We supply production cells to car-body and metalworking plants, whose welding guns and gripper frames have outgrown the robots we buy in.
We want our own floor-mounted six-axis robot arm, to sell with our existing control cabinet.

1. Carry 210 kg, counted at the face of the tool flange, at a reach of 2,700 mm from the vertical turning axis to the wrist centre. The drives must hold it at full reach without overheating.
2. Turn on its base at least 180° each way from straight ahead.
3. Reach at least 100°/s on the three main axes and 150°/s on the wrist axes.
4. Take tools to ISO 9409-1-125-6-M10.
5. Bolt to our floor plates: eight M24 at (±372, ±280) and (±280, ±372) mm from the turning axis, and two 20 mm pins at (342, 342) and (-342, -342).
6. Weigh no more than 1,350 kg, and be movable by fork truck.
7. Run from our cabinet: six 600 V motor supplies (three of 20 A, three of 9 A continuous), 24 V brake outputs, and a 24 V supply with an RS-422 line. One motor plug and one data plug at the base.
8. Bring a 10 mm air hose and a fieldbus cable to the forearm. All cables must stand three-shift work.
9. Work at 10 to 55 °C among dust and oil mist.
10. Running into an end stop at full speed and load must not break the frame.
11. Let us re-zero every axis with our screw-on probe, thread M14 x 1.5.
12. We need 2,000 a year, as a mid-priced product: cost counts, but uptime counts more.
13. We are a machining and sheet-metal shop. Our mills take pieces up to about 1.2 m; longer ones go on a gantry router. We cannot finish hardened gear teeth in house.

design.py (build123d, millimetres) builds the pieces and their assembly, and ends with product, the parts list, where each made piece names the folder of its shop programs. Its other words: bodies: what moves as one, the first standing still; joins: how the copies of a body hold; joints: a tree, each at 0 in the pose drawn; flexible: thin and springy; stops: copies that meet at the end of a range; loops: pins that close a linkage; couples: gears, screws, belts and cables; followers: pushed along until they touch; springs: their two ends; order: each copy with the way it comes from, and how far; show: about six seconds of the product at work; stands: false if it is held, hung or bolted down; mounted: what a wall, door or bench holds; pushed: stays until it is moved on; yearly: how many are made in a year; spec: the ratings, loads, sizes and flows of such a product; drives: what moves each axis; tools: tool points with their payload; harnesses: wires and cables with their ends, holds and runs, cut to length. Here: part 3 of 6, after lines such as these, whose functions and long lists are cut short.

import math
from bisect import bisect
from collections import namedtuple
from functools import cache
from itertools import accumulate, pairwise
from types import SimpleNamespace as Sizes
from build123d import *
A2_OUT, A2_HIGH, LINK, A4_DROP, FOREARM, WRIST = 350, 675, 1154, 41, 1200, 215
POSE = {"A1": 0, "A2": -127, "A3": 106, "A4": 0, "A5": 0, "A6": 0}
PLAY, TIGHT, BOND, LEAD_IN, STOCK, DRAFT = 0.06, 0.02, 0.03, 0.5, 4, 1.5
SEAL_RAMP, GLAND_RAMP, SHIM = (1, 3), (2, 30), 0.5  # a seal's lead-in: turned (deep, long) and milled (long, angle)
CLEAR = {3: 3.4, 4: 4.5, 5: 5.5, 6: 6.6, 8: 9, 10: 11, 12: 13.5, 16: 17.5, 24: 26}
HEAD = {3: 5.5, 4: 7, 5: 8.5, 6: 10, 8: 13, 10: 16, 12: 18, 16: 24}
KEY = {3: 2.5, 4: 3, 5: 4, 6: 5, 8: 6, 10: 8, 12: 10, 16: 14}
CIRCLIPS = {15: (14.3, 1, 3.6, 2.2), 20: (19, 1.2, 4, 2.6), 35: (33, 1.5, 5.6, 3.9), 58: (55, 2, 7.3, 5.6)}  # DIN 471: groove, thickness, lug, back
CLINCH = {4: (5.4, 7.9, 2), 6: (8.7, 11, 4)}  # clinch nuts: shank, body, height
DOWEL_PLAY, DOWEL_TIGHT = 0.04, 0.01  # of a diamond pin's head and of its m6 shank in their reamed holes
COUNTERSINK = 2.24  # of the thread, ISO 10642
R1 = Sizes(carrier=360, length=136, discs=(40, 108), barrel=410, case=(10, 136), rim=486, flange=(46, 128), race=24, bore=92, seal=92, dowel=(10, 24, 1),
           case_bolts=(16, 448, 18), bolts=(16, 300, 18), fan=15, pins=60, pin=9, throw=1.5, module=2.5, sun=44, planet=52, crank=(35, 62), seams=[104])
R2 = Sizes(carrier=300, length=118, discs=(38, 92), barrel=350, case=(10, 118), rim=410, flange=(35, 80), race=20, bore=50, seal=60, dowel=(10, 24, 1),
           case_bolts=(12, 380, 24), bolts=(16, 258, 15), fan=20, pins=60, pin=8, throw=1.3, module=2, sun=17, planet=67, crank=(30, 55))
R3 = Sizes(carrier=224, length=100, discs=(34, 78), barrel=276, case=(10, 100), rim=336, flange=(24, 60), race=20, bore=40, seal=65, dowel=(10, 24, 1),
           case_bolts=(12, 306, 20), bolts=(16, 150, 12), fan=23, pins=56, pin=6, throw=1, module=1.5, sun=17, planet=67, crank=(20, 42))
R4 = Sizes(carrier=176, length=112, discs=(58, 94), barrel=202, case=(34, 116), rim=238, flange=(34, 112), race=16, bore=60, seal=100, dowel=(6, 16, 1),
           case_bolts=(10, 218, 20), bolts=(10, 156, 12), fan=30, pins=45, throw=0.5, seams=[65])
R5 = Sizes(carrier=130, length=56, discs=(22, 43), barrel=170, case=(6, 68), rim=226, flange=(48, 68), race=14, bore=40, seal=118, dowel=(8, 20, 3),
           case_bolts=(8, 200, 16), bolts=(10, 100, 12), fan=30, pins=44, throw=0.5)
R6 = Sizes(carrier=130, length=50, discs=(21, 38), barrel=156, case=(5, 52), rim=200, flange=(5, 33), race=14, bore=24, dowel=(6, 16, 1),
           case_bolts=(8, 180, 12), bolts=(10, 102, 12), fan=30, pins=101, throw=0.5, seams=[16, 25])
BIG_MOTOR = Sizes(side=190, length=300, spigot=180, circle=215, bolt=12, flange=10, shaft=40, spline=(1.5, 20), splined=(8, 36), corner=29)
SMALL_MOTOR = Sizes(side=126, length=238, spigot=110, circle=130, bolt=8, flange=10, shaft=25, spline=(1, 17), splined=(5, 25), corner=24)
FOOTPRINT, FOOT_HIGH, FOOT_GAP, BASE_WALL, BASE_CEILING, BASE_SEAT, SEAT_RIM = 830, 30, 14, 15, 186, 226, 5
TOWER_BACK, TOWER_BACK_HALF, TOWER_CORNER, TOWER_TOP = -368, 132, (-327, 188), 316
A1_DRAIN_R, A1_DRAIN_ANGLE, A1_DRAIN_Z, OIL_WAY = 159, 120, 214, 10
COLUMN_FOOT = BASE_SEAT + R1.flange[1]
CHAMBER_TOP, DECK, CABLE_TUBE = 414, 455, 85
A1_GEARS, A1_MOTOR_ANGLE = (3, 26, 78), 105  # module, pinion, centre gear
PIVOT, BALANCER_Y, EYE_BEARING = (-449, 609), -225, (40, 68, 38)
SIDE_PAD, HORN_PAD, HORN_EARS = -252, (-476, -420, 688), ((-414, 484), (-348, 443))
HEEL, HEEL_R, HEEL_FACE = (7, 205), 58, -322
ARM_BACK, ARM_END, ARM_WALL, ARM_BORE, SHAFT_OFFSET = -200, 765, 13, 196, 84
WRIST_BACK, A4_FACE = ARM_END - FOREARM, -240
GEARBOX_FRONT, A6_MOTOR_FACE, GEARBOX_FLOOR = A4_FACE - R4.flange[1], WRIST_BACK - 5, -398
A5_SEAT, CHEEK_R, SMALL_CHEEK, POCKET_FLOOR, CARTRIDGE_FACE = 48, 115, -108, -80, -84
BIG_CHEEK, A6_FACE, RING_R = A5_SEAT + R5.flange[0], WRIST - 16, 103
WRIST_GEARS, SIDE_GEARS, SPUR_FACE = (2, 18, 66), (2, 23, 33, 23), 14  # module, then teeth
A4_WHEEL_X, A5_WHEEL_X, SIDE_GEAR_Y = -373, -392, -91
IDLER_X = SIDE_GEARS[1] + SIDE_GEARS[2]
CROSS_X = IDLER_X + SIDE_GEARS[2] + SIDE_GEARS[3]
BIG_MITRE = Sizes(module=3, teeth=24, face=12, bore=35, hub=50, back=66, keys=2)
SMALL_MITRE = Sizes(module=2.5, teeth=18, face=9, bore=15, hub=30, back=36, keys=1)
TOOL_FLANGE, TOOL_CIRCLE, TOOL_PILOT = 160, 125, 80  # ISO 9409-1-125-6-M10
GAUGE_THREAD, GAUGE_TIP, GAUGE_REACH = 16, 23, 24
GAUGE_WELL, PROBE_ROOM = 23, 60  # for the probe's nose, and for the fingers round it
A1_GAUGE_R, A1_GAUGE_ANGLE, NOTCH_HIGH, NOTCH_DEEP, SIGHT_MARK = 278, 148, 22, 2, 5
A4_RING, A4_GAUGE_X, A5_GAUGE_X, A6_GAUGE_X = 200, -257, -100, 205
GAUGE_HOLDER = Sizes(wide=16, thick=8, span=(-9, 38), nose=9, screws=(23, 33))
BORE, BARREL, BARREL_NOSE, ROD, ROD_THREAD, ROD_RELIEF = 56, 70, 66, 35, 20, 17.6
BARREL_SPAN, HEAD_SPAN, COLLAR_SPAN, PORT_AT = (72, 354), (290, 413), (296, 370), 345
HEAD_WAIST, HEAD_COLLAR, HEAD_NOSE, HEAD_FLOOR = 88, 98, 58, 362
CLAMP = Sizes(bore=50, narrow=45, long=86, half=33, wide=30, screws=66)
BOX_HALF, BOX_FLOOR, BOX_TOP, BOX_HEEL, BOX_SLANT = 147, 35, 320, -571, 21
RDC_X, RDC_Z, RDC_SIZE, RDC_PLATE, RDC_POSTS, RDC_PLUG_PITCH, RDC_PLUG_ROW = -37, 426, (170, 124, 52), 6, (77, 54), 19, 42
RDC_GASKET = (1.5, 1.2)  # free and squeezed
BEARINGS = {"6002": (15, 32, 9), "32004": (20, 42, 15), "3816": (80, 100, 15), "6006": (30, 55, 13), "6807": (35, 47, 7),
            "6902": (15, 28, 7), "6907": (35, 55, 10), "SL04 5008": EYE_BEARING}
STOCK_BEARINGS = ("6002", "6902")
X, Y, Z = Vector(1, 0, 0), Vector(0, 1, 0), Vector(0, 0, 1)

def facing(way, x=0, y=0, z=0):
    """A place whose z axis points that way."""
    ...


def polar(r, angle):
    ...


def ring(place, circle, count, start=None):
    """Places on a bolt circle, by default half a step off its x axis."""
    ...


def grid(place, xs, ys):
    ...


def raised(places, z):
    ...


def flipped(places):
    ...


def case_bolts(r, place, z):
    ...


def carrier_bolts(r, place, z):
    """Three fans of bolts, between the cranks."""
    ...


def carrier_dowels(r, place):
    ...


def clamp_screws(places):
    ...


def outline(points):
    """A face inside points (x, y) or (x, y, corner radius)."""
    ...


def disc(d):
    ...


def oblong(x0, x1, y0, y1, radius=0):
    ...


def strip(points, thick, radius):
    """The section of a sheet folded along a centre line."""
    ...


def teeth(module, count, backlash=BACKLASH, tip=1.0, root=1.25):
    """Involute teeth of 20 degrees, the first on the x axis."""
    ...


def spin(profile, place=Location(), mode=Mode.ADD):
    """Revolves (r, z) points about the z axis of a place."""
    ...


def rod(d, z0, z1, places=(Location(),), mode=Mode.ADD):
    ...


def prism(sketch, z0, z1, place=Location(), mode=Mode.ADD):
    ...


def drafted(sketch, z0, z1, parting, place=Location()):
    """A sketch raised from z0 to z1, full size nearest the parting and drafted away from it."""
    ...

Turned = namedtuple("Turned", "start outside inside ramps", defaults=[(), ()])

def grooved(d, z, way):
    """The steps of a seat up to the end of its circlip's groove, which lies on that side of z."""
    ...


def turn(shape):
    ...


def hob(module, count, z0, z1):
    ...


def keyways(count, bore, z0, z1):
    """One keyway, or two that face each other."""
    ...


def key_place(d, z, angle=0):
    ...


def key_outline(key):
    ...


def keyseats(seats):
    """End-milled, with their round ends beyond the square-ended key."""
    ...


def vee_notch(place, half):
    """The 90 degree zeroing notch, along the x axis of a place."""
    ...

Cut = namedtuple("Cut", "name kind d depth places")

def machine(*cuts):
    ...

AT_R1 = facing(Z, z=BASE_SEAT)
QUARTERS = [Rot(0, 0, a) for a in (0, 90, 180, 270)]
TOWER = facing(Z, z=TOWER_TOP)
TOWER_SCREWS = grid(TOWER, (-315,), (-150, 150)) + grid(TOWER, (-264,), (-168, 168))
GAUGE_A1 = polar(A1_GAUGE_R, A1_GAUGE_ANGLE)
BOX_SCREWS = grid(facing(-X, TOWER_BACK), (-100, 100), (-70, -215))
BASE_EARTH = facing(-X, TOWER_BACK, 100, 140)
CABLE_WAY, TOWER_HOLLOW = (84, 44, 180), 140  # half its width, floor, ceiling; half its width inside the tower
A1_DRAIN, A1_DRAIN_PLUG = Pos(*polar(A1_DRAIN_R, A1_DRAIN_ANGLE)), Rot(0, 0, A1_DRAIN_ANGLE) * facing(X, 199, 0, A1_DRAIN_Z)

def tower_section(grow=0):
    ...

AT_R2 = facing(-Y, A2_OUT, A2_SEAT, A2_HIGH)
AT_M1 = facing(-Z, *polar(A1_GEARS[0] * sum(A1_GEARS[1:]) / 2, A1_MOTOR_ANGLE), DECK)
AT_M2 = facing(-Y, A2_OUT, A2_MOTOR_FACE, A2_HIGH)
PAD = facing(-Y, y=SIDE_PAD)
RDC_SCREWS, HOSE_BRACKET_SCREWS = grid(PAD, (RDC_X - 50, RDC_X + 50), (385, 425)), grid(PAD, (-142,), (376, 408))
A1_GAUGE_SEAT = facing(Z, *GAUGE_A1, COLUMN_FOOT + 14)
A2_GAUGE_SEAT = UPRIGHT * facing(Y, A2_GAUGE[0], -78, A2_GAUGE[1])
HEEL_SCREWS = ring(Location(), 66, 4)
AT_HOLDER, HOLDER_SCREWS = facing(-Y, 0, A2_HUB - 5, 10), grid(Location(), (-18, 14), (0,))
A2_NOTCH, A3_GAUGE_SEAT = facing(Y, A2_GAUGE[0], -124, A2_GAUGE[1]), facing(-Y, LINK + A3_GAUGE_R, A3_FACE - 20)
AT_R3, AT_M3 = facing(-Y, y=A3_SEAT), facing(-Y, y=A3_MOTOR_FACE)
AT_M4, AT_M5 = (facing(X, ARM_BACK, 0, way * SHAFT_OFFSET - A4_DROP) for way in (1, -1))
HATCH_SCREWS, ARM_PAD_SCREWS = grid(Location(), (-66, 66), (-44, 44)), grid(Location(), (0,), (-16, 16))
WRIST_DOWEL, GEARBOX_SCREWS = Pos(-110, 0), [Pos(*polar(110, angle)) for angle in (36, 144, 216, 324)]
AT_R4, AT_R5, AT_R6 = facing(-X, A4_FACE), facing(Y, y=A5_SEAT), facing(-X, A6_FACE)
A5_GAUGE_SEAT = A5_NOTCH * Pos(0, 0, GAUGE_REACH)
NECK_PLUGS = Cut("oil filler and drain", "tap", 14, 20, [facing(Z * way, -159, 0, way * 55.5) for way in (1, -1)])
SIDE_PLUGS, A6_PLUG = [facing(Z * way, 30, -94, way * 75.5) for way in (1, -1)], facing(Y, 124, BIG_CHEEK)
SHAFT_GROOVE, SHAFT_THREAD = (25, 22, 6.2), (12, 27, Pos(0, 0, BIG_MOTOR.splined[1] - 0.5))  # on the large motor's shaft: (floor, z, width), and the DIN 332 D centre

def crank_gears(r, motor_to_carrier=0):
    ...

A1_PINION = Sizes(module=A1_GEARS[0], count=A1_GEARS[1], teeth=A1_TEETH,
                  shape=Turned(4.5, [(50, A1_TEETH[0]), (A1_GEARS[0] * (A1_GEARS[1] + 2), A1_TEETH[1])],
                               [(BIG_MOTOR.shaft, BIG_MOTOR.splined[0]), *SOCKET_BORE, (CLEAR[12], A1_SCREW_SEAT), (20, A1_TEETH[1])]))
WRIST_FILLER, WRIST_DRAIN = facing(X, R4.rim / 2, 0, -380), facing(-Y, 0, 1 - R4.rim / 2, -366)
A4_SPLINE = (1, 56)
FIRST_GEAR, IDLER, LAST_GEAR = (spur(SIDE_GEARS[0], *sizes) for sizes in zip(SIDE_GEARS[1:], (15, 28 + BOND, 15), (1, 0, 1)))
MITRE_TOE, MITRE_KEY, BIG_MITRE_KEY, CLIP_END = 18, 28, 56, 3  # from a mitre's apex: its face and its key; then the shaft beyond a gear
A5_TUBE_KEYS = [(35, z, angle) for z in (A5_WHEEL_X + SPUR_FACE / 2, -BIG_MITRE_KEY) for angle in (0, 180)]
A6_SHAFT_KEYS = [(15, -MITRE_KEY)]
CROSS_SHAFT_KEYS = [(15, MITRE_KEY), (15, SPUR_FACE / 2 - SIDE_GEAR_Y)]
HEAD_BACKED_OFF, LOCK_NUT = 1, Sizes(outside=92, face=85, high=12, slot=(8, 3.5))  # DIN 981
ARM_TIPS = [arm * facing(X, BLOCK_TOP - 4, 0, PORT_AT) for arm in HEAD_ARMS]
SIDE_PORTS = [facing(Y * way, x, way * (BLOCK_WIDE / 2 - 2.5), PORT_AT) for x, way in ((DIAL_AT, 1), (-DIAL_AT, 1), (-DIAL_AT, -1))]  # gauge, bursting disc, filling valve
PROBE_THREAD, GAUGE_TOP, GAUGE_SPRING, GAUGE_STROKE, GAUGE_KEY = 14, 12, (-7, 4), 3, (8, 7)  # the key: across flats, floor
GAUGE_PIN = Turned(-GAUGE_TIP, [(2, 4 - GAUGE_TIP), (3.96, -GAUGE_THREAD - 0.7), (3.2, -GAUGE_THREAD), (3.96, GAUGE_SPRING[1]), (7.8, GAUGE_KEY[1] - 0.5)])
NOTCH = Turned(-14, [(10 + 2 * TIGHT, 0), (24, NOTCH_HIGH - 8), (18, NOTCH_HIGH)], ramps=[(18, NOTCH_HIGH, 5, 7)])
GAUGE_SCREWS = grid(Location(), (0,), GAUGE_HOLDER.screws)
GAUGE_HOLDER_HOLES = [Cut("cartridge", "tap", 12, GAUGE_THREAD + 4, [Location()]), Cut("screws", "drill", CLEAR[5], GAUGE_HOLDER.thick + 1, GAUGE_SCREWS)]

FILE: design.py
def make_gauge_pin():
    with BuildPart() as pin:
        turn(GAUGE_PIN)
    return pin.part


SPRING_WIRE, SPRING_OUTER = 0.4, 5.5


def make_gauge_spring():
    return annulus(SPRING_OUTER - 2 * SPRING_WIRE, SPRING_OUTER, 0, GAUGE_SPRING[1] - GAUGE_SPRING[0])


def holder_outline(play=0):
    return oblong(-GAUGE_HOLDER.wide / 2 - play, GAUGE_HOLDER.wide / 2 + play, GAUGE_HOLDER.span[0], GAUGE_HOLDER.span[1] + play)


def make_gauge_holder():
    with BuildPart() as holder:
        prism(holder_outline(), -GAUGE_THREAD, 0)
        prism(oblong(-20, 20, GAUGE_HOLDER.nose, 50), -GAUGE_THREAD, -GAUGE_HOLDER.thick, mode=Mode.SUBTRACT)
        machine(*GAUGE_HOLDER_HOLES)
    return holder.part


def make_reference_piece():
    with BuildPart() as piece:
        turn(NOTCH)
        vee_notch(Pos(0, 0, NOTCH_HIGH), 12)
        rod(SIGHT_MARK, 0, NOTCH_HIGH, [Pos(-NOTCH.outside[1][0] / 2, 0)], Mode.SUBTRACT)
    return piece.part


# Sheet metal

TOWER_COVER, TOWER_WING = 6, (60, 60, 90)  # the wing for a supply hose: wide, down, out


def make_tower_cover():
    (wide, down, out), top, (x, y) = TOWER_WING, TOWER_TOP + TOWER_COVER / 2, TOWER_CORNER
    web = y + 14
    with BuildPart() as cover:
        prism(tower_section(), 0, TOWER_COVER, TOWER)
        prism(strip([(y - 40, top), (web, top), (web, top - down), (web + out, top - down)], TOWER_COVER, 8), x - wide / 2, x + wide / 2, facing(X))
        rod(26, top - down - TOWER_COVER, top, [Pos(x, web + out - wide / 2)], Mode.SUBTRACT)
        rod(CLEAR[8], 0, TOWER_COVER, TOWER_SCREWS, Mode.SUBTRACT)
        rod(11, 0, TOWER_COVER, [TOWER * Pos(*GAUGE_A1)], Mode.SUBTRACT)
    return cover.part


AT_PLATE = Pos(BOX_HEEL, 0, BOX_FLOOR) * Rot(0, BOX_SLANT - 90, 0) * Pos(151, 0)
MOTOR_SOCKET, DATA_SOCKET, EARTH_STUD, AIR_SOCKET, BUS_SOCKET = Pos(0, 0), Pos(-62, -24), Pos(60, 60), Pos(-62, 20), Pos(-62, 64)
SOCKET_SCREWS = grid(MOTOR_SOCKET, (-16, 16), (-65, 65))  # size 24 B bulkhead housing
FRAME_SCREWS = [facing(Y * way, TOWER_BACK - 27, way * BOX_HALF, z) for way in (1, -1) for z in (62, 296)]
PLATE_SCREWS = [facing(Y * way, x, way * BOX_HALF, -22) for way in (1, -1) for x in (-116, 134)]


def make_box_frame():
    web, wall = TOWER_BACK - 1.5, BOX_HALF - 1.5
    with BuildPart() as frame:
        prism(strip([(web - 40, -wall), (web, -wall), (web, wall), (web - 40, wall)], 3, 3), BOX_FLOOR + 7, BOX_TOP - 1)
        prism(strip([(BOX_HEEL + 1, BOX_FLOOR + 1.5), (web, BOX_FLOOR + 1.5), (web, BOX_FLOOR + 20)], 3, 3), 7 - BOX_HALF, BOX_HALF - 7, facing(-Y))
        prism(oblong(BOX_HEEL + 1, web - 5.5, 0.3 - BOX_HALF, BOX_HALF - 0.3), BOX_FLOOR, BOX_FLOOR + 3)
        prism(oblong(-80, 80, 52, CABLE_WAY[2], 10), web - 5, web + 5, facing(X), Mode.SUBTRACT)
        rod(CLEAR[8], 0, 3, [*BOX_SCREWS, BASE_EARTH], Mode.SUBTRACT)
        rod(CLINCH[6][0], -3, 0, FRAME_SCREWS, Mode.SUBTRACT)
    return frame.part


def make_connector_plate():
    wall = BOX_HALF - 1.5
    with BuildPart() as plate:
        prism(strip([(-wall, -35), (-wall, -1.5), (wall, -1.5), (wall, -35)], 3, 3), -144.5, 153.5, facing(X))
        prism(outline([(-144.5, -7), (-133, -36), (-144.5, -36)]), -160, 160, facing(-Y), Mode.SUBTRACT)  # to lie along the floor
        prism(oblong(-18, 18, -56, 56, 3), -3, 0, MOTOR_SOCKET, Mode.SUBTRACT)
        rod(20.3, -3, 0, [DATA_SOCKET, AIR_SOCKET, BUS_SOCKET], Mode.SUBTRACT)
        rod(CLEAR[8], -3, 0, [EARTH_STUD], Mode.SUBTRACT)
        rod(CLINCH[6][0], -3, 0, PLATE_SCREWS, Mode.SUBTRACT)
        rod(CLINCH[4][0], -3, 0, SOCKET_SCREWS, Mode.SUBTRACT)
    return plate.part


HOOD_SCREWS, HOOD_LIP = FRAME_SCREWS + [AT_PLATE * p for p in PLATE_SCREWS], BOX_TOP - 14


def trim_to_plate():
    brow = BOX_HEEL + (BOX_TOP - 6 - BOX_FLOOR) * math.tan(math.radians(BOX_SLANT))
    prism(outline([(BOX_HEEL, BOX_FLOOR), (brow, BOX_TOP - 6), (brow, BOX_TOP + 5), (BOX_HEEL - 5, BOX_TOP + 5)]), -160, 160, facing(-Y), Mode.SUBTRACT)


def make_box_hood():
    wall = BOX_HALF + 1
    with BuildPart() as hood:
        prism(strip([(-wall, BOX_FLOOR), (-wall, BOX_TOP + 1), (wall, BOX_TOP + 1), (wall, HOOD_LIP)], 2, 2), BOX_HEEL, TOWER_BACK - 1, facing(X))
        trim_to_plate()
        rod(CLEAR[6], 0, 2, HOOD_SCREWS, Mode.SUBTRACT)
    return hood.part


def make_box_side():
    with BuildPart() as panel:
        prism(oblong(BOX_HEEL, TOWER_BACK - 1, BOX_FLOOR, HOOD_LIP - 0.5), -BOX_HALF - 2, -BOX_HALF, facing(-Y))
        trim_to_plate()
        rod(CLEAR[6], 0, 2, HOOD_SCREWS, Mode.SUBTRACT)
    return panel.part


SHELF_WEB = -186
SHELF_CLAMPS = [facing(Z, -142, y, 436) for y in (-366, -458)]
SHELF_TAPS = [Cut("hose clamps", "tap", 6, 9, clamp_screws(SHELF_CLAMPS))]


def make_column_bracket():
    web, foot, shelf = SHELF_WEB, COLUMN_FOOT + 2, SHELF_CLAMPS[0].position.Z - 3
    with BuildPart() as bracket:
        prism(strip([(-126, SIDE_PAD - 3), (web, SIDE_PAD - 3), (web, -318)], 6, 8), foot, 422)
        prism(strip([(web, foot), (web, shelf), (-124, shelf)], 6, 8), 318, 506, facing(-Y))
        prism(outline([(-272, 440), (-272, 408, 5), (-318, 408, 5), (-318, 440)]), web - 3, web + 3, facing(X), Mode.SUBTRACT)
        prism(outline([(-330, foot), (-506, 396), (-506, foot)]), web - 3, web + 3, facing(X), Mode.SUBTRACT)
        rod(CLEAR[10], 0, 6, HOSE_BRACKET_SCREWS, Mode.SUBTRACT)
        machine(*SHELF_TAPS)
    return bracket.part


ARM_CLAMPS, HOLDER_CLAMP = [Pos(0, 96, 6), Pos(0, 0, 6)], Pos(165, 0, 6)
ARM_BRACKET_TAPS, HOLDER_TAPS = ([Cut("hose clamp", "tap", 6, 9, clamp_screws([place]))] for place in (ARM_CLAMPS[0], HOLDER_CLAMP))
ARM_BRACKET_SINKS = [Cut("screws", "sink", 6, 7, raised(ARM_PAD_SCREWS, 6))]


def make_forearm_bracket():
    with BuildPart() as bracket:
        prism(oblong(-20, 20, -48, 144, 8), 0, 6)
        rod(CLEAR[6], 0, 6, clamp_screws([Location()]), Mode.SUBTRACT)
        machine(*ARM_BRACKET_TAPS, *ARM_BRACKET_SINKS)
    return bracket.part


def make_hose_holder():
    reach = HOLDER_CLAMP.position.X
    half = [(-32, -16, 10), (reach - 70, -16, 40), (reach - 15, -44, 10), (reach + 15, -44, 6)]
    with BuildPart() as holder:
        prism(outline(half + [(x, -y, r) for x, y, r in half[::-1]]), 0, 6)
        rod(CLEAR[8], 0, 6, HOLDER_SCREWS, Mode.SUBTRACT)
        machine(*HOLDER_TAPS)
    return holder.part


SERVO_CABLE, RESOLVER_CABLE = (14.5, 10), 5.7

POWER_GLAND = Sizes(at=Pos(-34, -13), thread=20, across=24, high=26, bore=14, cable=SERVO_CABLE[1])
SIGNAL_GLAND = Sizes(at=Pos(-34, 22), thread=16, across=20, high=22, bore=10, cable=RESOLVER_CABLE)


def make_hatch_cover():  # with its glands slack, it slides along the leads while they are plugged in
    with BuildPart() as cover:
        prism(oblong(-77, 77, -55, 55, 12), 0, 3)
        rod(CLEAR[6], 0, 3, HATCH_SCREWS, Mode.SUBTRACT)
        for gland in (POWER_GLAND, SIGNAL_GLAND):
            rod(gland.thread + 0.3, 0, 3, [gland.at], Mode.SUBTRACT)
    return cover.part


A5_COVER_SCREWS = ring(Location(), 162, 6)


def make_a5_cover():
    with BuildPart() as cover:
        rod(176, 0, 4)
        rod(CLEAR[5], 0, 4, A5_COVER_SCREWS, Mode.SUBTRACT)
    return cover.part


def make_pin_plate():
    with BuildPart() as plate:
        rod(90, 0, 4)
        rod(CLEAR[8], 0, 4, HEEL_SCREWS, Mode.SUBTRACT)
        rod(CLEAR[12], 0, 4, mode=Mode.SUBTRACT)
    return plate.part


# Resolver box, from its back plate outward

AT_RDC = PAD * Pos(RDC_X, RDC_Z, RDC_PLATE)
RDC_CORNERS = grid(Location(), *((-v, v) for v in RDC_POSTS))
BOARD, BOARD_HIGH, BOARD_SCREWS = (136, 106, 1.6), 41, grid(Location(), (-62, 0, 62), (27,)) + grid(Location(), (-62, 62), (-46,))
PROBE_SOCKET, RDC_BLANK = (facing(-X, -RDC_SIZE[0] / 2, y, 27) for y in (-6, -34))
RDC_PLATE_TAPS = [Cut("box", "tap", 5, RDC_PLATE + 2, RDC_CORNERS)]
RDC_INSIDE = [
    Cut("rim", "face", 220, 4, [facing(-Z, z=RDC_GASKET[1])]),
    Cut("board bosses", "spot", 12, 3, flipped(raised(BOARD_SCREWS, BOARD_HIGH - 3))),
]
RDC_OUTSIDE = [
    Cut("screw heads", "spot", 9.5, 7, raised(RDC_CORNERS, RDC_SIZE[2])),
    Cut("spare seats", "spot", 9.5, 1.5, grid(Pos(0, 0, RDC_SIZE[2]), (-62, 62), (-RDC_POSTS[1], RDC_POSTS[1]))),  # blind, to keep the box tight
]
RDC_HOLES = [Cut("board", "tap", 3, 6, flipped(raised(BOARD_SCREWS, BOARD_HIGH))), Cut("probe socket and spare", "tap", 14, 9, [PROBE_SOCKET, RDC_BLANK])]


def rdc_outline(inset=0, radius=7):
    return oblong(inset - RDC_SIZE[0] / 2, RDC_SIZE[0] / 2 - inset, inset - RDC_SIZE[1] / 2, RDC_SIZE[1] / 2 - inset, radius)


def entry_slot(grow=0):
    return oblong(-66 - grow, 66 + grow, RDC_PLUG_ROW - 8 - grow, RDC_PLUG_ROW + 8 + grow, 4)


def rdc_room():
    x, y, post = RDC_SIZE[0] / 2 - 4, RDC_SIZE[1] / 2 - 4, 11
    quarter = [(x, y - post, 3), (x - post, y - post, 6), (x - post, y, 3)]
    return outline([(sx * u, sy * v, r) for sx, sy in ((1, 1), (-1, 1), (-1, -1), (1, -1)) for u, v, r in quarter[:: sx * sy]])


@cache
def resolver_box_skin():
    with BuildPart() as skin:
        add(drafted(rdc_outline(), -2, RDC_SIZE[2], -2))
        add(drafted(rdc_room(), -2, RDC_SIZE[2] - 4, -2), mode=Mode.SUBTRACT)
        add([p * drafted(disc(9), BOARD_HIGH - 2, RDC_SIZE[2] - 3, RDC_SIZE[2]) for p in BOARD_SCREWS])
        for corner in RDC_CORNERS:  # cored screw holes
            spin([(0, -2), (3.75, -2), (CLEAR[5] / 2, RDC_SIZE[2] - 4), (0, RDC_SIZE[2] - 4)], corner, Mode.SUBTRACT)
    return skin.part


def make_resolver_box():
    with BuildPart() as box:
        add(resolver_box_skin())
        machine(*RDC_INSIDE, *RDC_OUTSIDE, *RDC_HOLES)
    return box.part


def make_resolver_gasket():
    with BuildPart() as gasket:
        prism(rdc_outline(), 0, RDC_GASKET[0])
        prism(rdc_room(), 0, RDC_GASKET[0], mode=Mode.SUBTRACT)
        rod(CLEAR[5], 0, RDC_GASKET[0], RDC_CORNERS, Mode.SUBTRACT)
    return gasket.part


def make_resolver_plate():
    with BuildPart() as plate:
        prism(rdc_outline(), -RDC_PLATE, 0)
        prism(entry_slot(), -RDC_PLATE, 0, mode=Mode.SUBTRACT)
        rod(CLEAR[6], 0, RDC_PLATE, [AT_RDC.inverse() * p for p in RDC_SCREWS], Mode.SUBTRACT)
        machine(*RDC_PLATE_TAPS)
    return plate.part


def make_resolver_board():
    with BuildPart() as board:
        prism(oblong(-BOARD[0] / 2, BOARD[0] / 2, -BOARD[1] / 2, BOARD[1] / 2), 0, BOARD[2])
        rod(3.2, 0, BOARD[2], BOARD_SCREWS, Mode.SUBTRACT)
    return board.part


# Bought: cycloidal reducers


def annulus(inner, outer, z0, z1):
    with BuildPart() as part:
        spin([(inner / 2, z0), (outer / 2, z0), (outer / 2, z1), (inner / 2, z1)])
    return part.part


def cranked(r):
    return hasattr(r, "crank")


def cranks(r):
    return ring(Location(), r.module * (r.sun + r.planet), 3, 0) if cranked(r) else []


def posts(r):
    """The diameter and places of the posts that join the carrier's two plates."""
    return (0.2 * r.carrier, ring(Location(), 0.68 * r.carrier, 3)) if cranked(r) else (15, ring(Location(), 0.77 * r.carrier, r.bolts[2]))


def race_wide(r):
    return r.length - r.discs[1] - 4


def disc_span(r, k):
    thick = (r.discs[1] - r.discs[0]) / 2
    return r.discs[0] + k * thick + 0.1, r.discs[0] + (k + 1) * thick - 0.1


def gauge_seat(r):
    """The cartridge's seat on the holder that the A4 case carries over its carrier's ring, and the A6 case over the tool flange."""
    d, z = (A4_RING, A4_FACE - A4_GAUGE_X) if r is R4 else (TOOL_FLANGE, A6_FACE - A6_GAUGE_X)
    return facing(X, d / 2 + GAUGE_REACH, 0, z)


def case_threads(r):
    if r is R5:
        return [(5, 10, p) for p in raised(A5_COVER_SCREWS, r.case[1])]
    holder = [] if cranked(r) else [(5, 10, gauge_seat(r) * p) for p in raised(GAUGE_SCREWS, -GAUGE_HOLDER.thick)]
    return holder + [(6, 17, p) for p in raised(GEARBOX_SCREWS, r.flange[1]) if r is R4]


def carrier_threads(r):
    return [] if r is R5 else [(r.bolts[0], 26 if cranked(r) else 19, p) for p in flipped(carrier_bolts(r, Location(), 0))]


def tapped(threads):
    for d, depth, place in threads:
        rod(d, -depth, 0, [place], Mode.SUBTRACT)


def o_ring_seat(r):
    """The spigot's O-ring: its z."""
    return r.flange[0] - 5 if r is R5 else r.flange[1] + 4.5


def make_reducer_case(r):
    inner, bore, barrel, rim = r.carrier / 2, (r.carrier + r.race) / 2, (r.barrel - PLAY) / 2, r.rim / 2
    outside = [(barrel, r.case[0]), (barrel, r.flange[0])] * (r.flange[0] > r.case[0]) + [(rim - 1, r.flange[0]), (rim, r.flange[0] + 1), (rim, r.flange[1] - 1), (rim - 1, r.flange[1])]
    outside += [(barrel, r.flange[1]), (barrel, r.case[1] - 1), (barrel - 1, r.case[1])] * (r.case[1] > r.flange[1])
    thread, _, count = r.case_bolts
    with BuildPart() as case:
        spin(outside + [(bore, r.case[1]), (bore, r.discs[1]), (inner, r.discs[1]), (inner, r.discs[0]), (bore, r.discs[0]), (bore, r.case[0])])
        rod(CLEAR[thread], *r.flange, case_bolts(r, Location(), 0), Mode.SUBTRACT)
        if r is not R4:
            spin([(barrel - 2.4, -2), (barrel, -2), (barrel, 2), (barrel - 2.4, 2)], Pos(0, 0, o_ring_seat(r)), Mode.SUBTRACT)
        if cranked(r):
            rod(r.pin, *r.discs, ring(Location(), r.carrier, r.pins, 0))
        elif r is R5:
            prism(oblong(-r.rim, A5_GAUGE_X + GAUGE_WELL / 2, -GAUGE_WELL / 2, GAUGE_WELL / 2, 11), *r.flange, mode=Mode.SUBTRACT)
        else:
            prism(holder_outline(PLAY / 2), -GAUGE_HOLDER.thick, 0, gauge_seat(r), Mode.SUBTRACT)
        if r is R4:
            rod(6, r.flange[1] - 8, r.flange[1], [WRIST_DOWEL], Mode.SUBTRACT)
        for z in getattr(r, "seams", ()):  # between the rings that the case is built of
            spin([(rim + 1, z - 2), (rim - 1, z), (rim + 1, z + 2)], mode=Mode.SUBTRACT)
        if r is R1:  # the row of pockets
            extrude([Rot(0, 0, 360 * k / count) * Pos(0, 0, r.flange[0]) * oblong(barrel + 8, rim + 20, -19, 19, 8) for k in range(count)], 38, mode=Mode.SUBTRACT)
        if r is R5 or r is R6:
            rod(14, 0, 9, case_bolts(r, Location(), r.flange[1] - 9 if r is R5 else r.flange[0]), Mode.SUBTRACT)
        tapped(case_threads(r))
    return case.part


DRAIN_RING = 14


def face_groove(bore, place=Location()):
    """For an O-ring of that bore and a 3 mm cord."""
    spin([(bore / 2 - 0.5, 0), (bore / 2 + 3.5, 0), (bore / 2 + 3.5, 2.4), (bore / 2 - 0.5, 2.4)], place, Mode.SUBTRACT)


def make_reducer_carrier(r):
    land, race, front = (r.carrier - PLAY) / 2, (r.carrier - r.race - PLAY) / 2, r.discs[0] - race_wide(r) - PLAY
    bore = CABLE_TUBE + 0.1 if r is R1 else r.bore
    with BuildPart() as carrier:
        spin([(bore / 2, 0), (land - 1, 0), (land, 1), (land, front), (race, front), (race, r.discs[0]), (bore / 2, r.discs[0])])
        spin([(bore / 2, r.discs[1]), (race, r.discs[1]), (race, r.length - 4 + PLAY), (land, r.length - 4 + PLAY), (land, r.length), (bore / 2, r.length)])
        rod(posts(r)[0], *r.discs, posts(r)[1])
        if cranked(r):
            rod(r.crank[1], r.discs[0] - 15, r.discs[1] + 15, cranks(r), Mode.SUBTRACT)
            rod(r.crank[0] + 6, r.discs[1], r.length, cranks(r), Mode.SUBTRACT)
        if r is R1:
            rod(125, r.length - 13, r.length, mode=Mode.SUBTRACT)
            rod(112, r.length - 15, r.length, mode=Mode.SUBTRACT)
            rod(OIL_WAY, 0, r.discs[0], [A1_DRAIN], Mode.SUBTRACT)
            prism(oblong(A1_DRAIN_R - 20, land, -6, 6), front + 0.5, r.discs[0], Rot(0, 0, A1_DRAIN_ANGLE), Mode.SUBTRACT)
            face_groove(DRAIN_RING, A1_DRAIN)
        if r is R4:
            spin([(46, 0), (A4_RING / 2 - 1, 0), (A4_RING / 2, 1), (A4_RING / 2, 22), (46, 22)])
            vee_notch(gauge_seat(r) * Pos(0, 0, -GAUGE_REACH) * Rot(0, 0, 90), 20)
            rod(92, 0, 4, mode=Mode.SUBTRACT)
        if r is R6:
            rod(r.bore, 0, 5)
        else:
            face_groove(r.seal)
        if r is R5:
            rod(56, 0, BIG_MITRE.back - A5_SEAT + 1, mode=Mode.SUBTRACT)
            rod(CLEAR[10], 0, r.length, carrier_bolts(r, Location(), 0), Mode.SUBTRACT)
        else:
            rod(r.bolts[0], 0, carrier_threads(r)[0][1], carrier_bolts(r, Location(), 0), Mode.SUBTRACT)
        rod(r.dowel[0], 0, r.dowel[1] / 2, carrier_dowels(r, Location()), Mode.SUBTRACT)
    return carrier.part


def make_main_bearing(r):
    return annulus(r.carrier - r.race, r.carrier + r.race, 0, race_wide(r))


def make_main_seal(r):
    return make_lip_seal(r.carrier, r.carrier + r.race, 5)


def make_cycloid_disc(r, k):
    """Disc 0 is thrown toward +x, disc 1 toward -x."""
    way, play = 1 - 2 * k, 2 * r.throw + 1
    with BuildPart() as lobed:
        if cranked(r):
            points = []
            for t in (360 * i / (10 * (r.pins - 1)) for i in range(10 * (r.pins - 1) + 1)):
                pin = Vector(polar(r.carrier / 2, t))
                normal = (pin - Vector(polar(r.throw * r.pins, r.pins * t))).normalized()
                points.append((pin - Vector(polar(r.throw, r.pins * t)) - normal * (r.pin / 2 + 0.15)) * way)
            prism(Face(Wire([Edge.make_spline(points[i : i + 11]) for i in range(0, len(points) - 1, 10)])), *disc_span(r, k))
            rod(r.crank[1] - 6, *r.discs, cranks(r), Mode.SUBTRACT)
        else:
            rod(r.carrier - 2 * r.throw - 0.3, *disc_span(r, k))  # without its fine lobes
        rod(r.bore + (play if cranked(r) else 6), *r.discs, mode=Mode.SUBTRACT)
        rod(posts(r)[0] + play, *r.discs, posts(r)[1], Mode.SUBTRACT)
    return lobed.part


def make_crankshaft(r):
    with BuildPart() as crank:
        rod(r.crank[0] - PLAY, r.discs[0] - 14, crank_gears(r)[0])
        for k, way in enumerate((1, -1)):  # each eccentric with its needle cage
            rod(r.crank[1] - 6 - 2 * PLAY, *disc_span(r, k), [Pos(way * r.throw, 0)])
        prism(teeth(r.module, r.planet), *crank_gears(r))
    return crank.part


def meshing(count, spin_of_mate, mate_count, toward):
    """How far a gear is turned to mesh with a mate, from whose centre it lies in the direction toward."""
    return (toward + 180 - (180 - mate_count * (toward - spin_of_mate)) / count) % (360 / count)


def sun_spin(r):
    return meshing(r.sun, 0, r.planet, 180)


def make_centre_gear():
    wheel, top = DECK - BASE_SEAT - A1_PINION.teeth[1] + 1, CHAMBER_TOP - BASE_SEAT
    with BuildPart() as gear:
        rod(100, R1.length - 13, top + 12)
        rod(103, R1.length, top)
        prism(Rot(0, 0, sun_spin(R1)) * teeth(R1.module, R1.sun), *crank_gears(R1))
        prism(teeth(*A1_GEARS[::2]), wheel, wheel + 22)
        rod(CABLE_TUBE + 3, 0, top + 13, mode=Mode.SUBTRACT)
    return gear.part


A5_INPUT_KEYS, A6_INPUT_KEYS = [(35, BIG_MITRE_KEY - A5_SEAT, angle) for angle in (0, 180)], [(15, A6_FACE - CROSS_X - MITRE_KEY)]
A6_MITRE_TOE = A6_FACE - CROSS_X - MITRE_TOE
A4_SEAT = (A4_FACE - A4_WHEEL_X - SPUR_FACE, A4_FACE - A4_WHEEL_X, 137)  # shoulder, circlip, end
A4_INPUT = Turned(36, [(60 - PLAY, R4.length + 1), (64, A4_SEAT[0]), *grooved(58, A4_SEAT[1], 1), (58, A4_SEAT[2])], [(42, 128), (47 + BOND, A4_SEAT[2])])
A5_INPUT = Turned(-12, [(35.01, BIG_MITRE.back - A5_SEAT), (40 - PLAY, R5.length)])
A6_INPUT = Turned(6, [(24 - PLAY, A6_FACE - CROSS_X - SMALL_MITRE.back), *grooved(15.01, A6_MITRE_TOE, 1), (15.01, A6_MITRE_TOE + CLIP_END)])


def make_reducer_input(r, shape, keys=()):
    with BuildPart() as shaft:
        turn(shape)
        for k, way in enumerate((1, -1)):  # each eccentric with its roller cage
            rod(r.bore + 6 - 2 * PLAY, *disc_span(r, k), [Pos(way * r.throw, 0)])
        if r is R4:
            rod(shape.inside[0][0], *r.discs, mode=Mode.SUBTRACT)
            hob(*A4_SPLINE, *A4_SEAT[::2])
        keyseats(keys)
    return shaft.part


MITRE_LOCK = facing(Y, 0, BIG_MITRE.hub / 2, 44)


def make_mitre_gear(m):
    """A mitre gear about z, its cone's apex at the origin."""
    r = m.module * m.teeth / 2
    cone, slant = r * math.sqrt(2), math.sqrt(0.5)
    small = 1 - m.face / cone
    at = lambda high: (r + high * slant, r - high * slant)
    tip, root = at(0.9 * m.module), at(-1.25 * m.module)
    half = lambda high: (math.pi / 4 + 0.06 + 0.4 * high + 0.09 * high**2) * m.module
    flank = [(high * m.module, half(high)) for high in (-1.25, 0, 1.3)]
    gap = Wire([Edge.make_three_point_arc(*flank), Edge.make_three_point_arc(*[(u, -v) for u, v in flank]), *(Edge.make_line((u, v), (u, -v)) for u, v in flank[::2])])
    back_cone = Plane((r, 0, r), x_dir=(1, 0, -1), z_dir=(1, 0, 1)) * gap
    cutter = Solid.make_loft([back_cone.scale(k, about=(0, 0, 0)) for k in (small - 0.05, 1.05)], ruled=True)
    with BuildPart() as gear:
        heel = at(-1.6 * m.module)
        spin([(m.bore / 2, heel[1] * small), (heel[0] * small, heel[1] * small), (tip[0] * small, tip[1] * small), tip, heel, (m.hub / 2, heel[1]),
              (m.hub / 2, m.back - 2), (m.bore / 2 + 2, m.back - 2), (m.bore / 2 + 2, m.back - SHIM), (m.bore / 2, m.back - SHIM)])
        add([Rot(0, 0, 360 * (k + 0.5) / m.teeth) * cutter for k in range(m.teeth)], mode=Mode.SUBTRACT)
        keyways(m.keys, m.bore, 0, m.back)
        if m is BIG_MITRE:
            tapped([(6, 9, MITRE_LOCK)])
    return gear.part


# Bought: servomotors, with the shaft along +z from the mounting face


def motor_room(m):
    """The bore of a motor's housing, and where its stator, brake, rear wall and resolver lie."""
    span = lambda a, b: (-round(a * m.length), -round(b * m.length))
    return Sizes(bore=round(0.82 * m.side), gap=round(0.48 * m.side), stator=span(0.56, 0.14), brake=span(0.74, 0.62), wall=span(0.82, 0.74), resolver=span(0.92, 0.82))


def motor_sockets_at(m):
    return facing(Y, 0, m.side / 2, 45 - m.length)


def make_motor_housing(m):
    half, room, notch = m.side / 2, motor_room(m), m.side / 2 - m.corner
    cross = lambda less: outline([(*tuple((q * Pos(x - less, y - less)).position)[:2], 3) for q in QUARTERS for x, y in ((half, notch), (notch, notch), (notch, half))])
    with BuildPart() as housing:
        prism(oblong(-half, half, -half, half, 0.16 * m.side), -m.flange, 0)
        rod(m.spigot - PLAY, 0, 4)
        prism(cross(2), 14 - m.length, -m.flange)
        for z0, z1 in pairwise((14 - m.length, room.wall[1] - 5, room.stator[0] + 10, -3 * m.flange, 1.5 - m.flange)):  # shields and stator frame, with seams between
            prism(cross(0), z0, z1 - 1.5)
        prism(oblong(-notch, notch, -notch - 12, notch + 12, 8), -m.length, 14 - m.length)
        add([p * screw(5, 12) for p in grid(facing(-Z, z=14 - m.length), (8 - half, half - 8), (8 - notch, notch - 8))])  # tie screws
        rod(CLEAR[m.bolt], -m.flange, 0, ring(Location(), m.circle, 4), Mode.SUBTRACT)
        rod(room.bore, room.wall[1], -22, mode=Mode.SUBTRACT)
        rod(room.gap + 10, 6 - m.length, room.wall[0], mode=Mode.SUBTRACT)
        rod(2 * m.shaft, room.wall[1] - 15, -7, mode=Mode.SUBTRACT)
        rod(m.shaft + 1, room.wall[0], 4, mode=Mode.SUBTRACT)
    return housing.part


def make_motor_rotor(m):
    room = motor_room(m)
    with BuildPart() as rotor:
        rod(m.shaft - PLAY, room.resolver[0], 0)
        rod(m.shaft - PLAY / 2, 0, m.splined[0])
        rod(m.shaft + 6, room.wall[1] + PLAY, -22 - PLAY)
        rod(room.gap - 2, *room.stator)
        prism(teeth(*m.spline), m.splined[0], m.splined[1] - 0.5)
        if m is BIG_MOTOR:
            floor, z, wide = SHAFT_GROOVE
            add(annulus(floor, m.shaft, z - wide / 2, z + wide / 2), mode=Mode.SUBTRACT)
            tapped([SHAFT_THREAD])
    return rotor.part


Socket = namedtuple("Socket", "thread x high mouth")
BIG_SOCKETS, SMALL_SOCKETS = (Socket(40, 20, 25, 42), Socket(23, -22, 15, 30)), (Socket(23, 16, 15, 30), Socket(23, -16, 15, 30))


def make_motor_sockets(pair):
    """The angled power socket (M40 or M23) and resolver socket (M23); their mouths look along -y."""
    with BuildPart() as sockets:
        for size, x, high, mouth in pair:
            r = size / 2 + 1.5
            prism(oblong(x - r - 4, x + r + 4, -r - 1, r + 1, 3), 0, 4)
            rod(size + 2, 0, high, [Pos(x, 0)])
            spin([(0, -r - 0.5), (r, -r - 0.5, 8), (r, mouth - 14), (size / 2, mouth - 14), (size / 2, mouth), (0, mouth)], facing(-Y, x, 0, high))
    return sockets.part


# Bought: standard parts


@cache
def screw(d, length):
    with BuildPart() as part:
        spin([(0, -length), (d / 2 - 0.6, -length), (d / 2, 0.6 - length), (d / 2, 0), (HEAD[d] / 2, 0), (HEAD[d] / 2, 0.9 * d), (0.44 * HEAD[d], d), (0, d)])
        prism(hexagon(KEY[d]), 0.45 * d, d, mode=Mode.SUBTRACT)
    return part.part


def hexagon(across):
    return outline([polar(across / math.sqrt(3), 60 * k) for k in range(6)])


def make_countersunk_screw(d, length):
    with BuildPart() as part:
        spin([(0, -length), (d / 2 - 0.6, -length), (d / 2, 0.6 - length), (d / 2, (1 - COUNTERSINK) * d / 2), (COUNTERSINK * d / 2, 0), (0, 0)])
        prism(hexagon(4), -2.5, 0, mode=Mode.SUBTRACT)
    return part.part


def make_set_screw(d, length):
    with BuildPart() as part:
        spin([(0, -length), (d / 2 - 0.6, -length), (d / 2, 0.6 - length), (d / 2, 0), (0, 0)])
        prism(hexagon(d / 2), -d / 2, 0, mode=Mode.SUBTRACT)
    return part.part


def make_clinch_nut(d):
    shank, outside, high = CLINCH[d]
    with BuildPart() as nut:
        spin([(d / 2, -0.9), (shank / 2, -0.9), (shank / 2, 0), (outside / 2, 0), (outside / 2, high), (d / 2, high)])
    return nut.part


def make_circlip(d):
    groove, thick, lugs, back = CIRCLIPS[d]
    with BuildPart() as clip:
        rod(groove + 1.6 * back, 0, thick, [Pos(0, 0.2 * back)])
        prism(oblong(-1.4 * lugs, 1.4 * lugs, -d, 0), 0, thick)
        rod(groove + 2 * lugs, 0, thick, mode=Mode.INTERSECT)
        rod(groove, 0, thick, mode=Mode.SUBTRACT)
        prism(oblong(-0.45 * lugs, 0.45 * lugs, -d, 0), 0, thick, mode=Mode.SUBTRACT)
        rod(0.45 * lugs, 0, thick, grid(Location(), (-0.9 * lugs, 0.9 * lugs), (-groove / 2 - 0.36 * lugs,)), Mode.SUBTRACT)
    return clip.part


def make_nut(d, across, high):
    with BuildPart() as nut:
        prism(hexagon(across), 0, high)
        rod(d, 0, high, mode=Mode.SUBTRACT)
    return nut.part


def make_lock_nut():
    rim, (wide, deep) = LOCK_NUT.outside / 2, LOCK_NUT.slot
    with BuildPart() as nut:
        spin([(BARREL / 2, 0), (LOCK_NUT.face / 2, 0), (rim, 2), (rim, LOCK_NUT.high), (BARREL / 2, LOCK_NUT.high)])
        extrude([q * oblong(rim - deep, rim + 1, -wide / 2, wide / 2) for q in QUARTERS], LOCK_NUT.high, mode=Mode.SUBTRACT)
    return nut.part


def make_spring_pin(d=3, length=24, wall=0.6, slot=0.36):
    """ISO 8752, as fitted."""
    with BuildPart() as pin:
        with Locations((0, 0, -length / 2)):
            Cylinder(d / 2, length)
            chamfer(pin.edges().filter_by(GeomType.CIRCLE), wall, wall / 2)
            Cylinder(d / 2 - wall, length, mode=Mode.SUBTRACT)
        with Locations((0, -d / 2, -length / 2)):
            Box(slot, d, length, mode=Mode.SUBTRACT)
    return pin.part


def make_dowel(d, length):
    """A diamond pin. Its head is relieved along x, towards the spigot that centres the piece, so that it only clocks it."""
    with BuildPart() as dowel:
        turn(Turned(0, [(d - DOWEL_PLAY, length / 2), (d + DOWEL_TIGHT, length)]))
        prism(disc(2 * d) - outline([(0.4 * d, 0), (0, 0.7 * d), (-0.4 * d, 0), (0, -0.7 * d)]), 0, length / 2, mode=Mode.SUBTRACT)
    return dowel.part


def make_key(sizes):
    with BuildPart() as key:
        prism(key_outline(sizes), 0, sizes.high)
    return key.part


def make_e_clip():
    with BuildPart() as clip:
        rod(7, 0, 0.6)
        rod(3.2, 0, 0.6, mode=Mode.SUBTRACT)
        prism(oblong(0, 4, -1.35, 1.35), 0, 0.6, mode=Mode.SUBTRACT)
    return clip.part


def raceway(size, play):
    bore, outside, wide = BEARINGS[size]
    land, track = (bore / 2 + share * (outside - bore) / 2 + play for share in ((0.29, 0.33) if size in STOCK_BEARINGS else (0.32, 0.7)))
    side, flank = 0.2 * wide, (track - land) / 3
    return [(land, 0), (land, side), (track, side + flank), (track, wide - side - flank), (land, wide - side), (land, wide)]


@cache
def inner_ring(size):  # with its balls or rollers as one bead
    bore, _, wide = BEARINGS[size]
    with BuildPart() as part:
        spin([(bore / 2, wide), (bore / 2, 0), *raceway(size, 0)])
    return part.part


@cache
def outer_ring(size):
    _, outside, wide = BEARINGS[size]
    with BuildPart() as part:
        spin([(outside / 2, wide), (outside / 2, 0), *raceway(size, 0.04)])
    return part.part


def make_lip_seal(shaft, outside, wide):
    """At its free sizes: the lip is smaller than the shaft, the rim larger than the bore."""
    with BuildPart() as seal:
        a, b = (shaft - 1) / 2, (outside + 0.3) / 2
        spin([(a + 1.5, 0), (b, 0), (b, wide), (b - 1.5, wide), (b - 1.5, 2), (a + 2.5, 2), (a + 1.8, wide - 1), (a, wide - 1), (a, wide - 3)])
    return seal.part


def make_o_ring(bore, cord):
    with BuildPart() as o_ring:
        Torus((bore + cord) / 2, cord / 2)
    return o_ring.part


def make_plug(d, collar, key):
    with BuildPart() as plug:
        turn(Turned(-12, [(d, 0), (collar, 4)]))
        prism(hexagon(key), -4, 4, mode=Mode.SUBTRACT)
    return plug.part


def make_taper_plug(d, key):  # its 1:16 taper is left out
    with BuildPart() as plug:
        turn(Turned(-10, [(d, 0)]))
        prism(hexagon(key), -5, 0, mode=Mode.SUBTRACT)
    return plug.part


def make_gauge_cap():
    with BuildPart() as cap:
        turn(Turned(3, [(17, GAUGE_TOP + 7)]))
        prism(hexagon(6), GAUGE_TOP + 2.5, GAUGE_TOP + 7, mode=Mode.SUBTRACT)
        rod(PROBE_THREAD, 3, GAUGE_TOP + 0.8, mode=Mode.SUBTRACT)
    return cap.part


def make_blank_plug():
    with BuildPart() as plug:
        turn(Turned(-6, [(14, 0), (24, 2.5)]))
    return plug.part


def make_filling_valve():
    with BuildPart() as valve:
        turn(Turned(-12, [(14, 0), (18, 10), (14, 14), (20, 36)], [(2, 8), (0, 36)]))
        prism(Face(hexagon(19).outer_wire(), [disc(12).outer_wire()]), 3, 10)
    return valve.part


def make_bleed_valve():
    with BuildPart() as valve:
        turn(Turned(-12, [(14, 0), (19, 4), (8, 16)], [(2, 4), (0, 16)]))
        prism(Face(hexagon(14).outer_wire(), [disc(6).outer_wire()]), 4, 10)
    return valve.part


def make_breather():
    with BuildPart() as breather:
        turn(Turned(-6, [(6, 0), (10, 8), (20, 26), (12, 30)], [(3, 20), (0, 30)]))
        prism(Face(hexagon(12).outer_wire(), [disc(8).outer_wire()]), 0, 6)
    return breather.part


def make_buffer(d, high):
    with BuildPart() as buffer:
        spin([(0, -12), (4, -12), (4, 0), (d / 2, 0), (d / 2 - 1, high, 4), (0, high)])
    return buffer.part


def make_accumulator():
    with BuildPart() as vessel:
        spin([(0, -12), (9, -12), (9, 0), (17, 0), (17, 32), (30, 34), (63, 56, 56), (65, 112, 200), (63, 168, 56), (26, 192), (14, 193), (14, 204, 2), (0, 204)])
        prism(hexagon(41), 6, 24)
    return vessel.part


def make_pressure_gauge():
    with BuildPart() as gauge:
        spin([(0, -11), (7, -11), (7, 0), (9, 0), (9, 8), (31.5, 8, 3), (31.5, 36, 2), (27, 36), (27, 34), (28, 34), (28, 32), (0, 32)])
    return gauge.part


def make_gauge_dial():
    with BuildPart() as dial:
        rod(56, 32, 34)
        extrude([Rot(0, 0, 27 * k - 135) * Pos(0, 0, 33.6) * oblong(20, 26, -0.4, 0.4) for k in range(11)], 1, mode=Mode.SUBTRACT)
        prism(outline([(-6, -1.5), (22, -0.3), (22, 0.3), (-6, 1.5)]), 34, 34.6, Rot(0, 0, 12))
    return dial.part


BELLOWS = (HEAD_SPAN[1] - 15, 540, 12)  # from, to, folds: they open from 104 to 365 over all
BELLOWS_VENT = 4  # it breathes and drains through the underside of its first and last fold


def make_bellows():
    (start, end, folds), nose, neck = BELLOWS, HEAD_NOSE / 2 - 0.2, ROD / 2 - 0.2
    crests = [(38 if k % 2 else 22, start + 18 + k * (end - start - 30) / (2 * folds)) for k in range(1, 2 * folds)]
    with BuildPart() as bellows:
        spin([(nose + 2.5, start), (nose + 2.5, start + 18), *crests, (neck + 2.5, end - 12), (neck + 2.5, end), (neck, end), (neck, end - 12),
              *[(r - 2.5, z) for r, z in crests[::-1]], (nose, start + 18), (nose, start)])
        for r, z in ((nose, start + 3), (neck, end - 10)):  # the band clamps
            add(annulus(2 * r + 4, 2 * r + 7, z, z + 8))
        for r, z in (crests[0], crests[-1]):
            rod(BELLOWS_VENT, 0, r + 1, [facing(-X, z=z)], Mode.SUBTRACT)
    return bellows.part


def make_clamp_half(bore):
    with BuildPart() as half:
        prism(oblong(-CLAMP.wide / 2, CLAMP.wide / 2, -CLAMP.long / 2, CLAMP.long / 2, 6), 0, CLAMP.half)
        rod(bore, -CLAMP.wide, CLAMP.wide, [facing(X, z=CLAMP.half)], Mode.SUBTRACT)
        rod(CLEAR[6], 0, CLAMP.half, clamp_screws([Location()]), Mode.SUBTRACT)
    return half.part


TIE_MOUNT, INSERT_BORES = (22, 15, 10), (36, 15, 24)


def make_tie_mount():
    long, wide, high = TIE_MOUNT
    with BuildPart() as mount:
        prism(oblong(-long / 2, long / 2, -wide / 2, wide / 2, 2), 0, high)
        rod(CLEAR[5], 0, high, mode=Mode.SUBTRACT)
        rod(9.5, 2, high, mode=Mode.SUBTRACT)
        prism(oblong(-4, 4, -wide, wide), 7, 8.5, mode=Mode.SUBTRACT)
    return mount.part


def make_motor_socket():
    with BuildPart() as socket:
        prism(oblong(-21.5, 21.5, -70, 70, 4), 0, 4)
        prism(oblong(-21.5, 21.5, -60, 60, 4), 4, 29)
        prism(oblong(-17, 17, -55, 55, 3), -8, 0)
        prism(oblong(-18, 18, -56, 56, 3), 14, 29, mode=Mode.SUBTRACT)
        rod(CLEAR[4], 0, 4, SOCKET_SCREWS, Mode.SUBTRACT)
    return socket.part


def make_bulkhead(nose, bore):
    """A socket or coupling with an M20 x 1.5 shank, for a panel."""
    with BuildPart() as part:
        turn(Turned(-14, [(20, 0), (nose, 24)], [(bore, 24)] if bore < 12 else [(0, 10), (bore, 24)]))
        prism(Face(hexagon(27).outer_wire(), [disc(18).outer_wire()]), 0, 5)
    return part.part


def make_probe_socket():
    with BuildPart() as socket:
        turn(Turned(-9, [(14, 0), (20, 3), (15, 10), (20, 30), (12, 34)]))
    return socket.part


def make_entry_strip():
    with BuildPart() as entry:
        prism(entry_slot(), -RDC_PLATE, 0)
        for z in (-RDC_PLATE - 2, 0):
            prism(entry_slot(2), z, z + 2)
        rod(5.6, -RDC_PLATE - 2, 2, grid(Location(), [RDC_PLUG_PITCH * k for k in range(-3, 4)], (RDC_PLUG_ROW,)), Mode.SUBTRACT)
    return entry.part


def make_gland(sizes):
    """Tightened on its cable."""
    with BuildPart() as gland:
        turn(Turned(-8, [(sizes.thread, 0), (sizes.across - 1, sizes.high)], [(sizes.bore, sizes.high - 10), (sizes.cable, sizes.high)]))
        for span in ((1, 6), (sizes.high - 13, sizes.high - 4)):
            prism(Face(hexagon(sizes.across).outer_wire(), [disc(sizes.thread).outer_wire()]), *span)
    return gland.part


# Where each link stands

ON_COLUMN = Rot(0, 0, POSE["A1"])
ON_LINK = ON_COLUMN * Pos(A2_OUT, 0, A2_HIGH) * Rot(0, POSE["A2"], 0)
ON_ARM = ON_LINK * Pos(LINK, 0, 0) * Rot(0, POSE["A3"], 0)
ON_WRIST = ON_ARM * Pos(FOREARM, 0, -A4_DROP)
ALONG, BACKWARD, RIGHTWARD = ON_WRIST * facing(X), ON_WRIST * facing(-X), ON_WRIST * facing(-Y)
FORE, ABOVE = ALONG.z_axis.direction, ON_WRIST.z_axis.direction
REDUCER = {1: AT_R1, 2: AT_R2, 3: ON_ARM * AT_R3, 4: ON_WRIST * AT_R4, 5: ON_WRIST * AT_R5, 6: ON_WRIST * AT_R6}
MOTOR = {1: AT_M1, 2: AT_M2 * Rot(0, 0, 90), 3: ON_ARM * AT_M3 * Rot(0, 0, -90), 4: ON_ARM * AT_M4 * Rot(0, 0, -90), 5: ON_ARM * AT_M5 * Rot(0, 0, -90),
         6: ALONG * Pos(0, 0, A6_MOTOR_FACE) * Rot(0, 0, -90)}
BIG_MOTORS, SMALL_MOTORS = [MOTOR[k] for k in (1, 2, 3)], [MOTOR[k] for k in (4, 5, 6)]
SOCKET_TURN = {1: 0, 2: 0, 3: 0, 4: 0, 5: 0, 6: 180}
SOCKETS = {k: MOTOR[k] * motor_sockets_at(BIG_MOTOR if k < 4 else SMALL_MOTOR) * Rot(0, 0, turn_by) for k, turn_by in SOCKET_TURN.items()}
AT_FLANGE = ALONG * Pos(0, 0, A6_FACE)
AT_BOARD = AT_RDC * Pos(0, 0, BOARD_HIGH) * Rot(0, 180, 0)

# Shafts, each turned so that its teeth mesh
ROTOR = {
    1: AT_M1 * Rot(0, 0, -meshing(A1_GEARS[1], 0, A1_GEARS[2], A1_MOTOR_ANGLE)),
    2: AT_M2 * Rot(0, 0, sun_spin(R2)),
    3: ON_ARM * AT_M3 * Rot(0, 0, sun_spin(R3)),
    4: ON_ARM * AT_M4 * Rot(0, 0, meshing(WRIST_GEARS[1], 0, WRIST_GEARS[2], 90)),
    5: ON_ARM * AT_M5 * Rot(0, 0, meshing(WRIST_GEARS[1], 0, WRIST_GEARS[2], 270)),
    6: ALONG * Pos(0, 0, A6_MOTOR_FACE),
}
CONNECTING_SHAFTS, WRIST_PINIONS = (raised([ROTOR[4], ROTOR[5]], z) for z in (5.5, FOREARM - ARM_BACK))
FIRST_SPIN = 180 / SMALL_MITRE.teeth
IDLER_SPIN = meshing(IDLER.count, FIRST_SPIN, FIRST_GEAR.count, 0)
LAST_SPIN = meshing(LAST_GEAR.count, IDLER_SPIN, IDLER.count, 0)
A6_SPIN = meshing(SMALL_MITRE.teeth, LAST_SPIN, SMALL_MITRE.teeth, 0)
AT_IDLER, AT_CARTRIDGE = RIGHTWARD * Pos(IDLER_X, 0), RIGHTWARD * Pos(CROSS_X, 0)
CROSS_SHAFTS = [RIGHTWARD * Rot(0, 0, FIRST_SPIN), AT_CARTRIDGE * Rot(0, 0, LAST_SPIN)]
A4_INPUT_AT, A5_INPUT_AT, A6_INPUT_AT = REDUCER[4], REDUCER[5] * Rot(0, 0, 180 / BIG_MITRE.teeth), REDUCER[6] * Rot(0, 0, -A6_SPIN)
BIG_KEYS, SMALL_KEYS = ([shaft * key_place(*seat) for shaft, seats in shafts for seat in seats] for shafts in (
    [(ALONG, A5_TUBE_KEYS), (A5_INPUT_AT, A5_INPUT_KEYS)],
    [(ALONG, A6_SHAFT_KEYS), (CROSS_SHAFTS[0], CROSS_SHAFT_KEYS), (CROSS_SHAFTS[1], CROSS_SHAFT_KEYS), (A6_INPUT_AT, A6_INPUT_KEYS)]))
LARGE_MITRES = [BACKWARD, A5_INPUT_AT * Pos(0, 0, -A5_SEAT)]
SMALL_MITRES = [BACKWARD, *CROSS_SHAFTS, ALONG * Pos(0, 0, CROSS_X) * Rot(0, 0, A6_SPIN)]
GEAR_CLIPS = flipped(raised(SMALL_MITRES, MITRE_TOE)) + raised([*CROSS_SHAFTS, AT_IDLER], SPUR_FACE - SIDE_GEAR_Y)
GAUGES = [A1_GAUGE_SEAT, A2_GAUGE_SEAT, ON_LINK * A3_GAUGE_SEAT, REDUCER[4] * gauge_seat(R4), ON_WRIST * A5_GAUGE_SEAT, REDUCER[6] * gauge_seat(R6)]
GAUGE_HOLDERS = GAUGES[3::2]
GEARBOX_DOWELS = [*flipped([ALONG * WRIST_DOWEL * Pos(0, 0, GEARBOX_FRONT)]), ALONG * WRIST_DOWEL * Pos(0, 0, WRIST_BACK)]
WRIST_PLUGS = [*raised([ALONG * WRIST_FILLER, ON_WRIST * A6_PLUG], -1), *(ON_WRIST * p for p in raised(NECK_PLUGS.places + SIDE_PLUGS, -2))]
RING_SCREWS = flipped(case_bolts(R1, AT_R1, R1.flange[0]))
AT_DOG = AT_R1 * Pos(0, 0, R1.flange[0])

# The balancer, from its pivot to the heel
AT_REAR_EYE = Pos(PIVOT[0], BALANCER_Y, PIVOT[1])
PULL = (ON_LINK * Pos(HEEL[0], BALANCER_Y, HEEL[1])).position - AT_REAR_EYE.position
ON_CYLINDER = Location(Plane(AT_REAR_EYE.position, x_dir=PULL.cross(Y), z_dir=PULL))
ON_ROD = ON_CYLINDER * Pos(0, 0, PULL.length) * Rot(180, 0, 0)
EYES = [Location(Plane(place.position, x_dir=place.z_axis.direction, z_dir=-Y)) for place in (ON_CYLINDER, ON_ROD)]
PORTS = [ON_CYLINDER * p for p in SIDE_PORTS + ARM_TIPS]
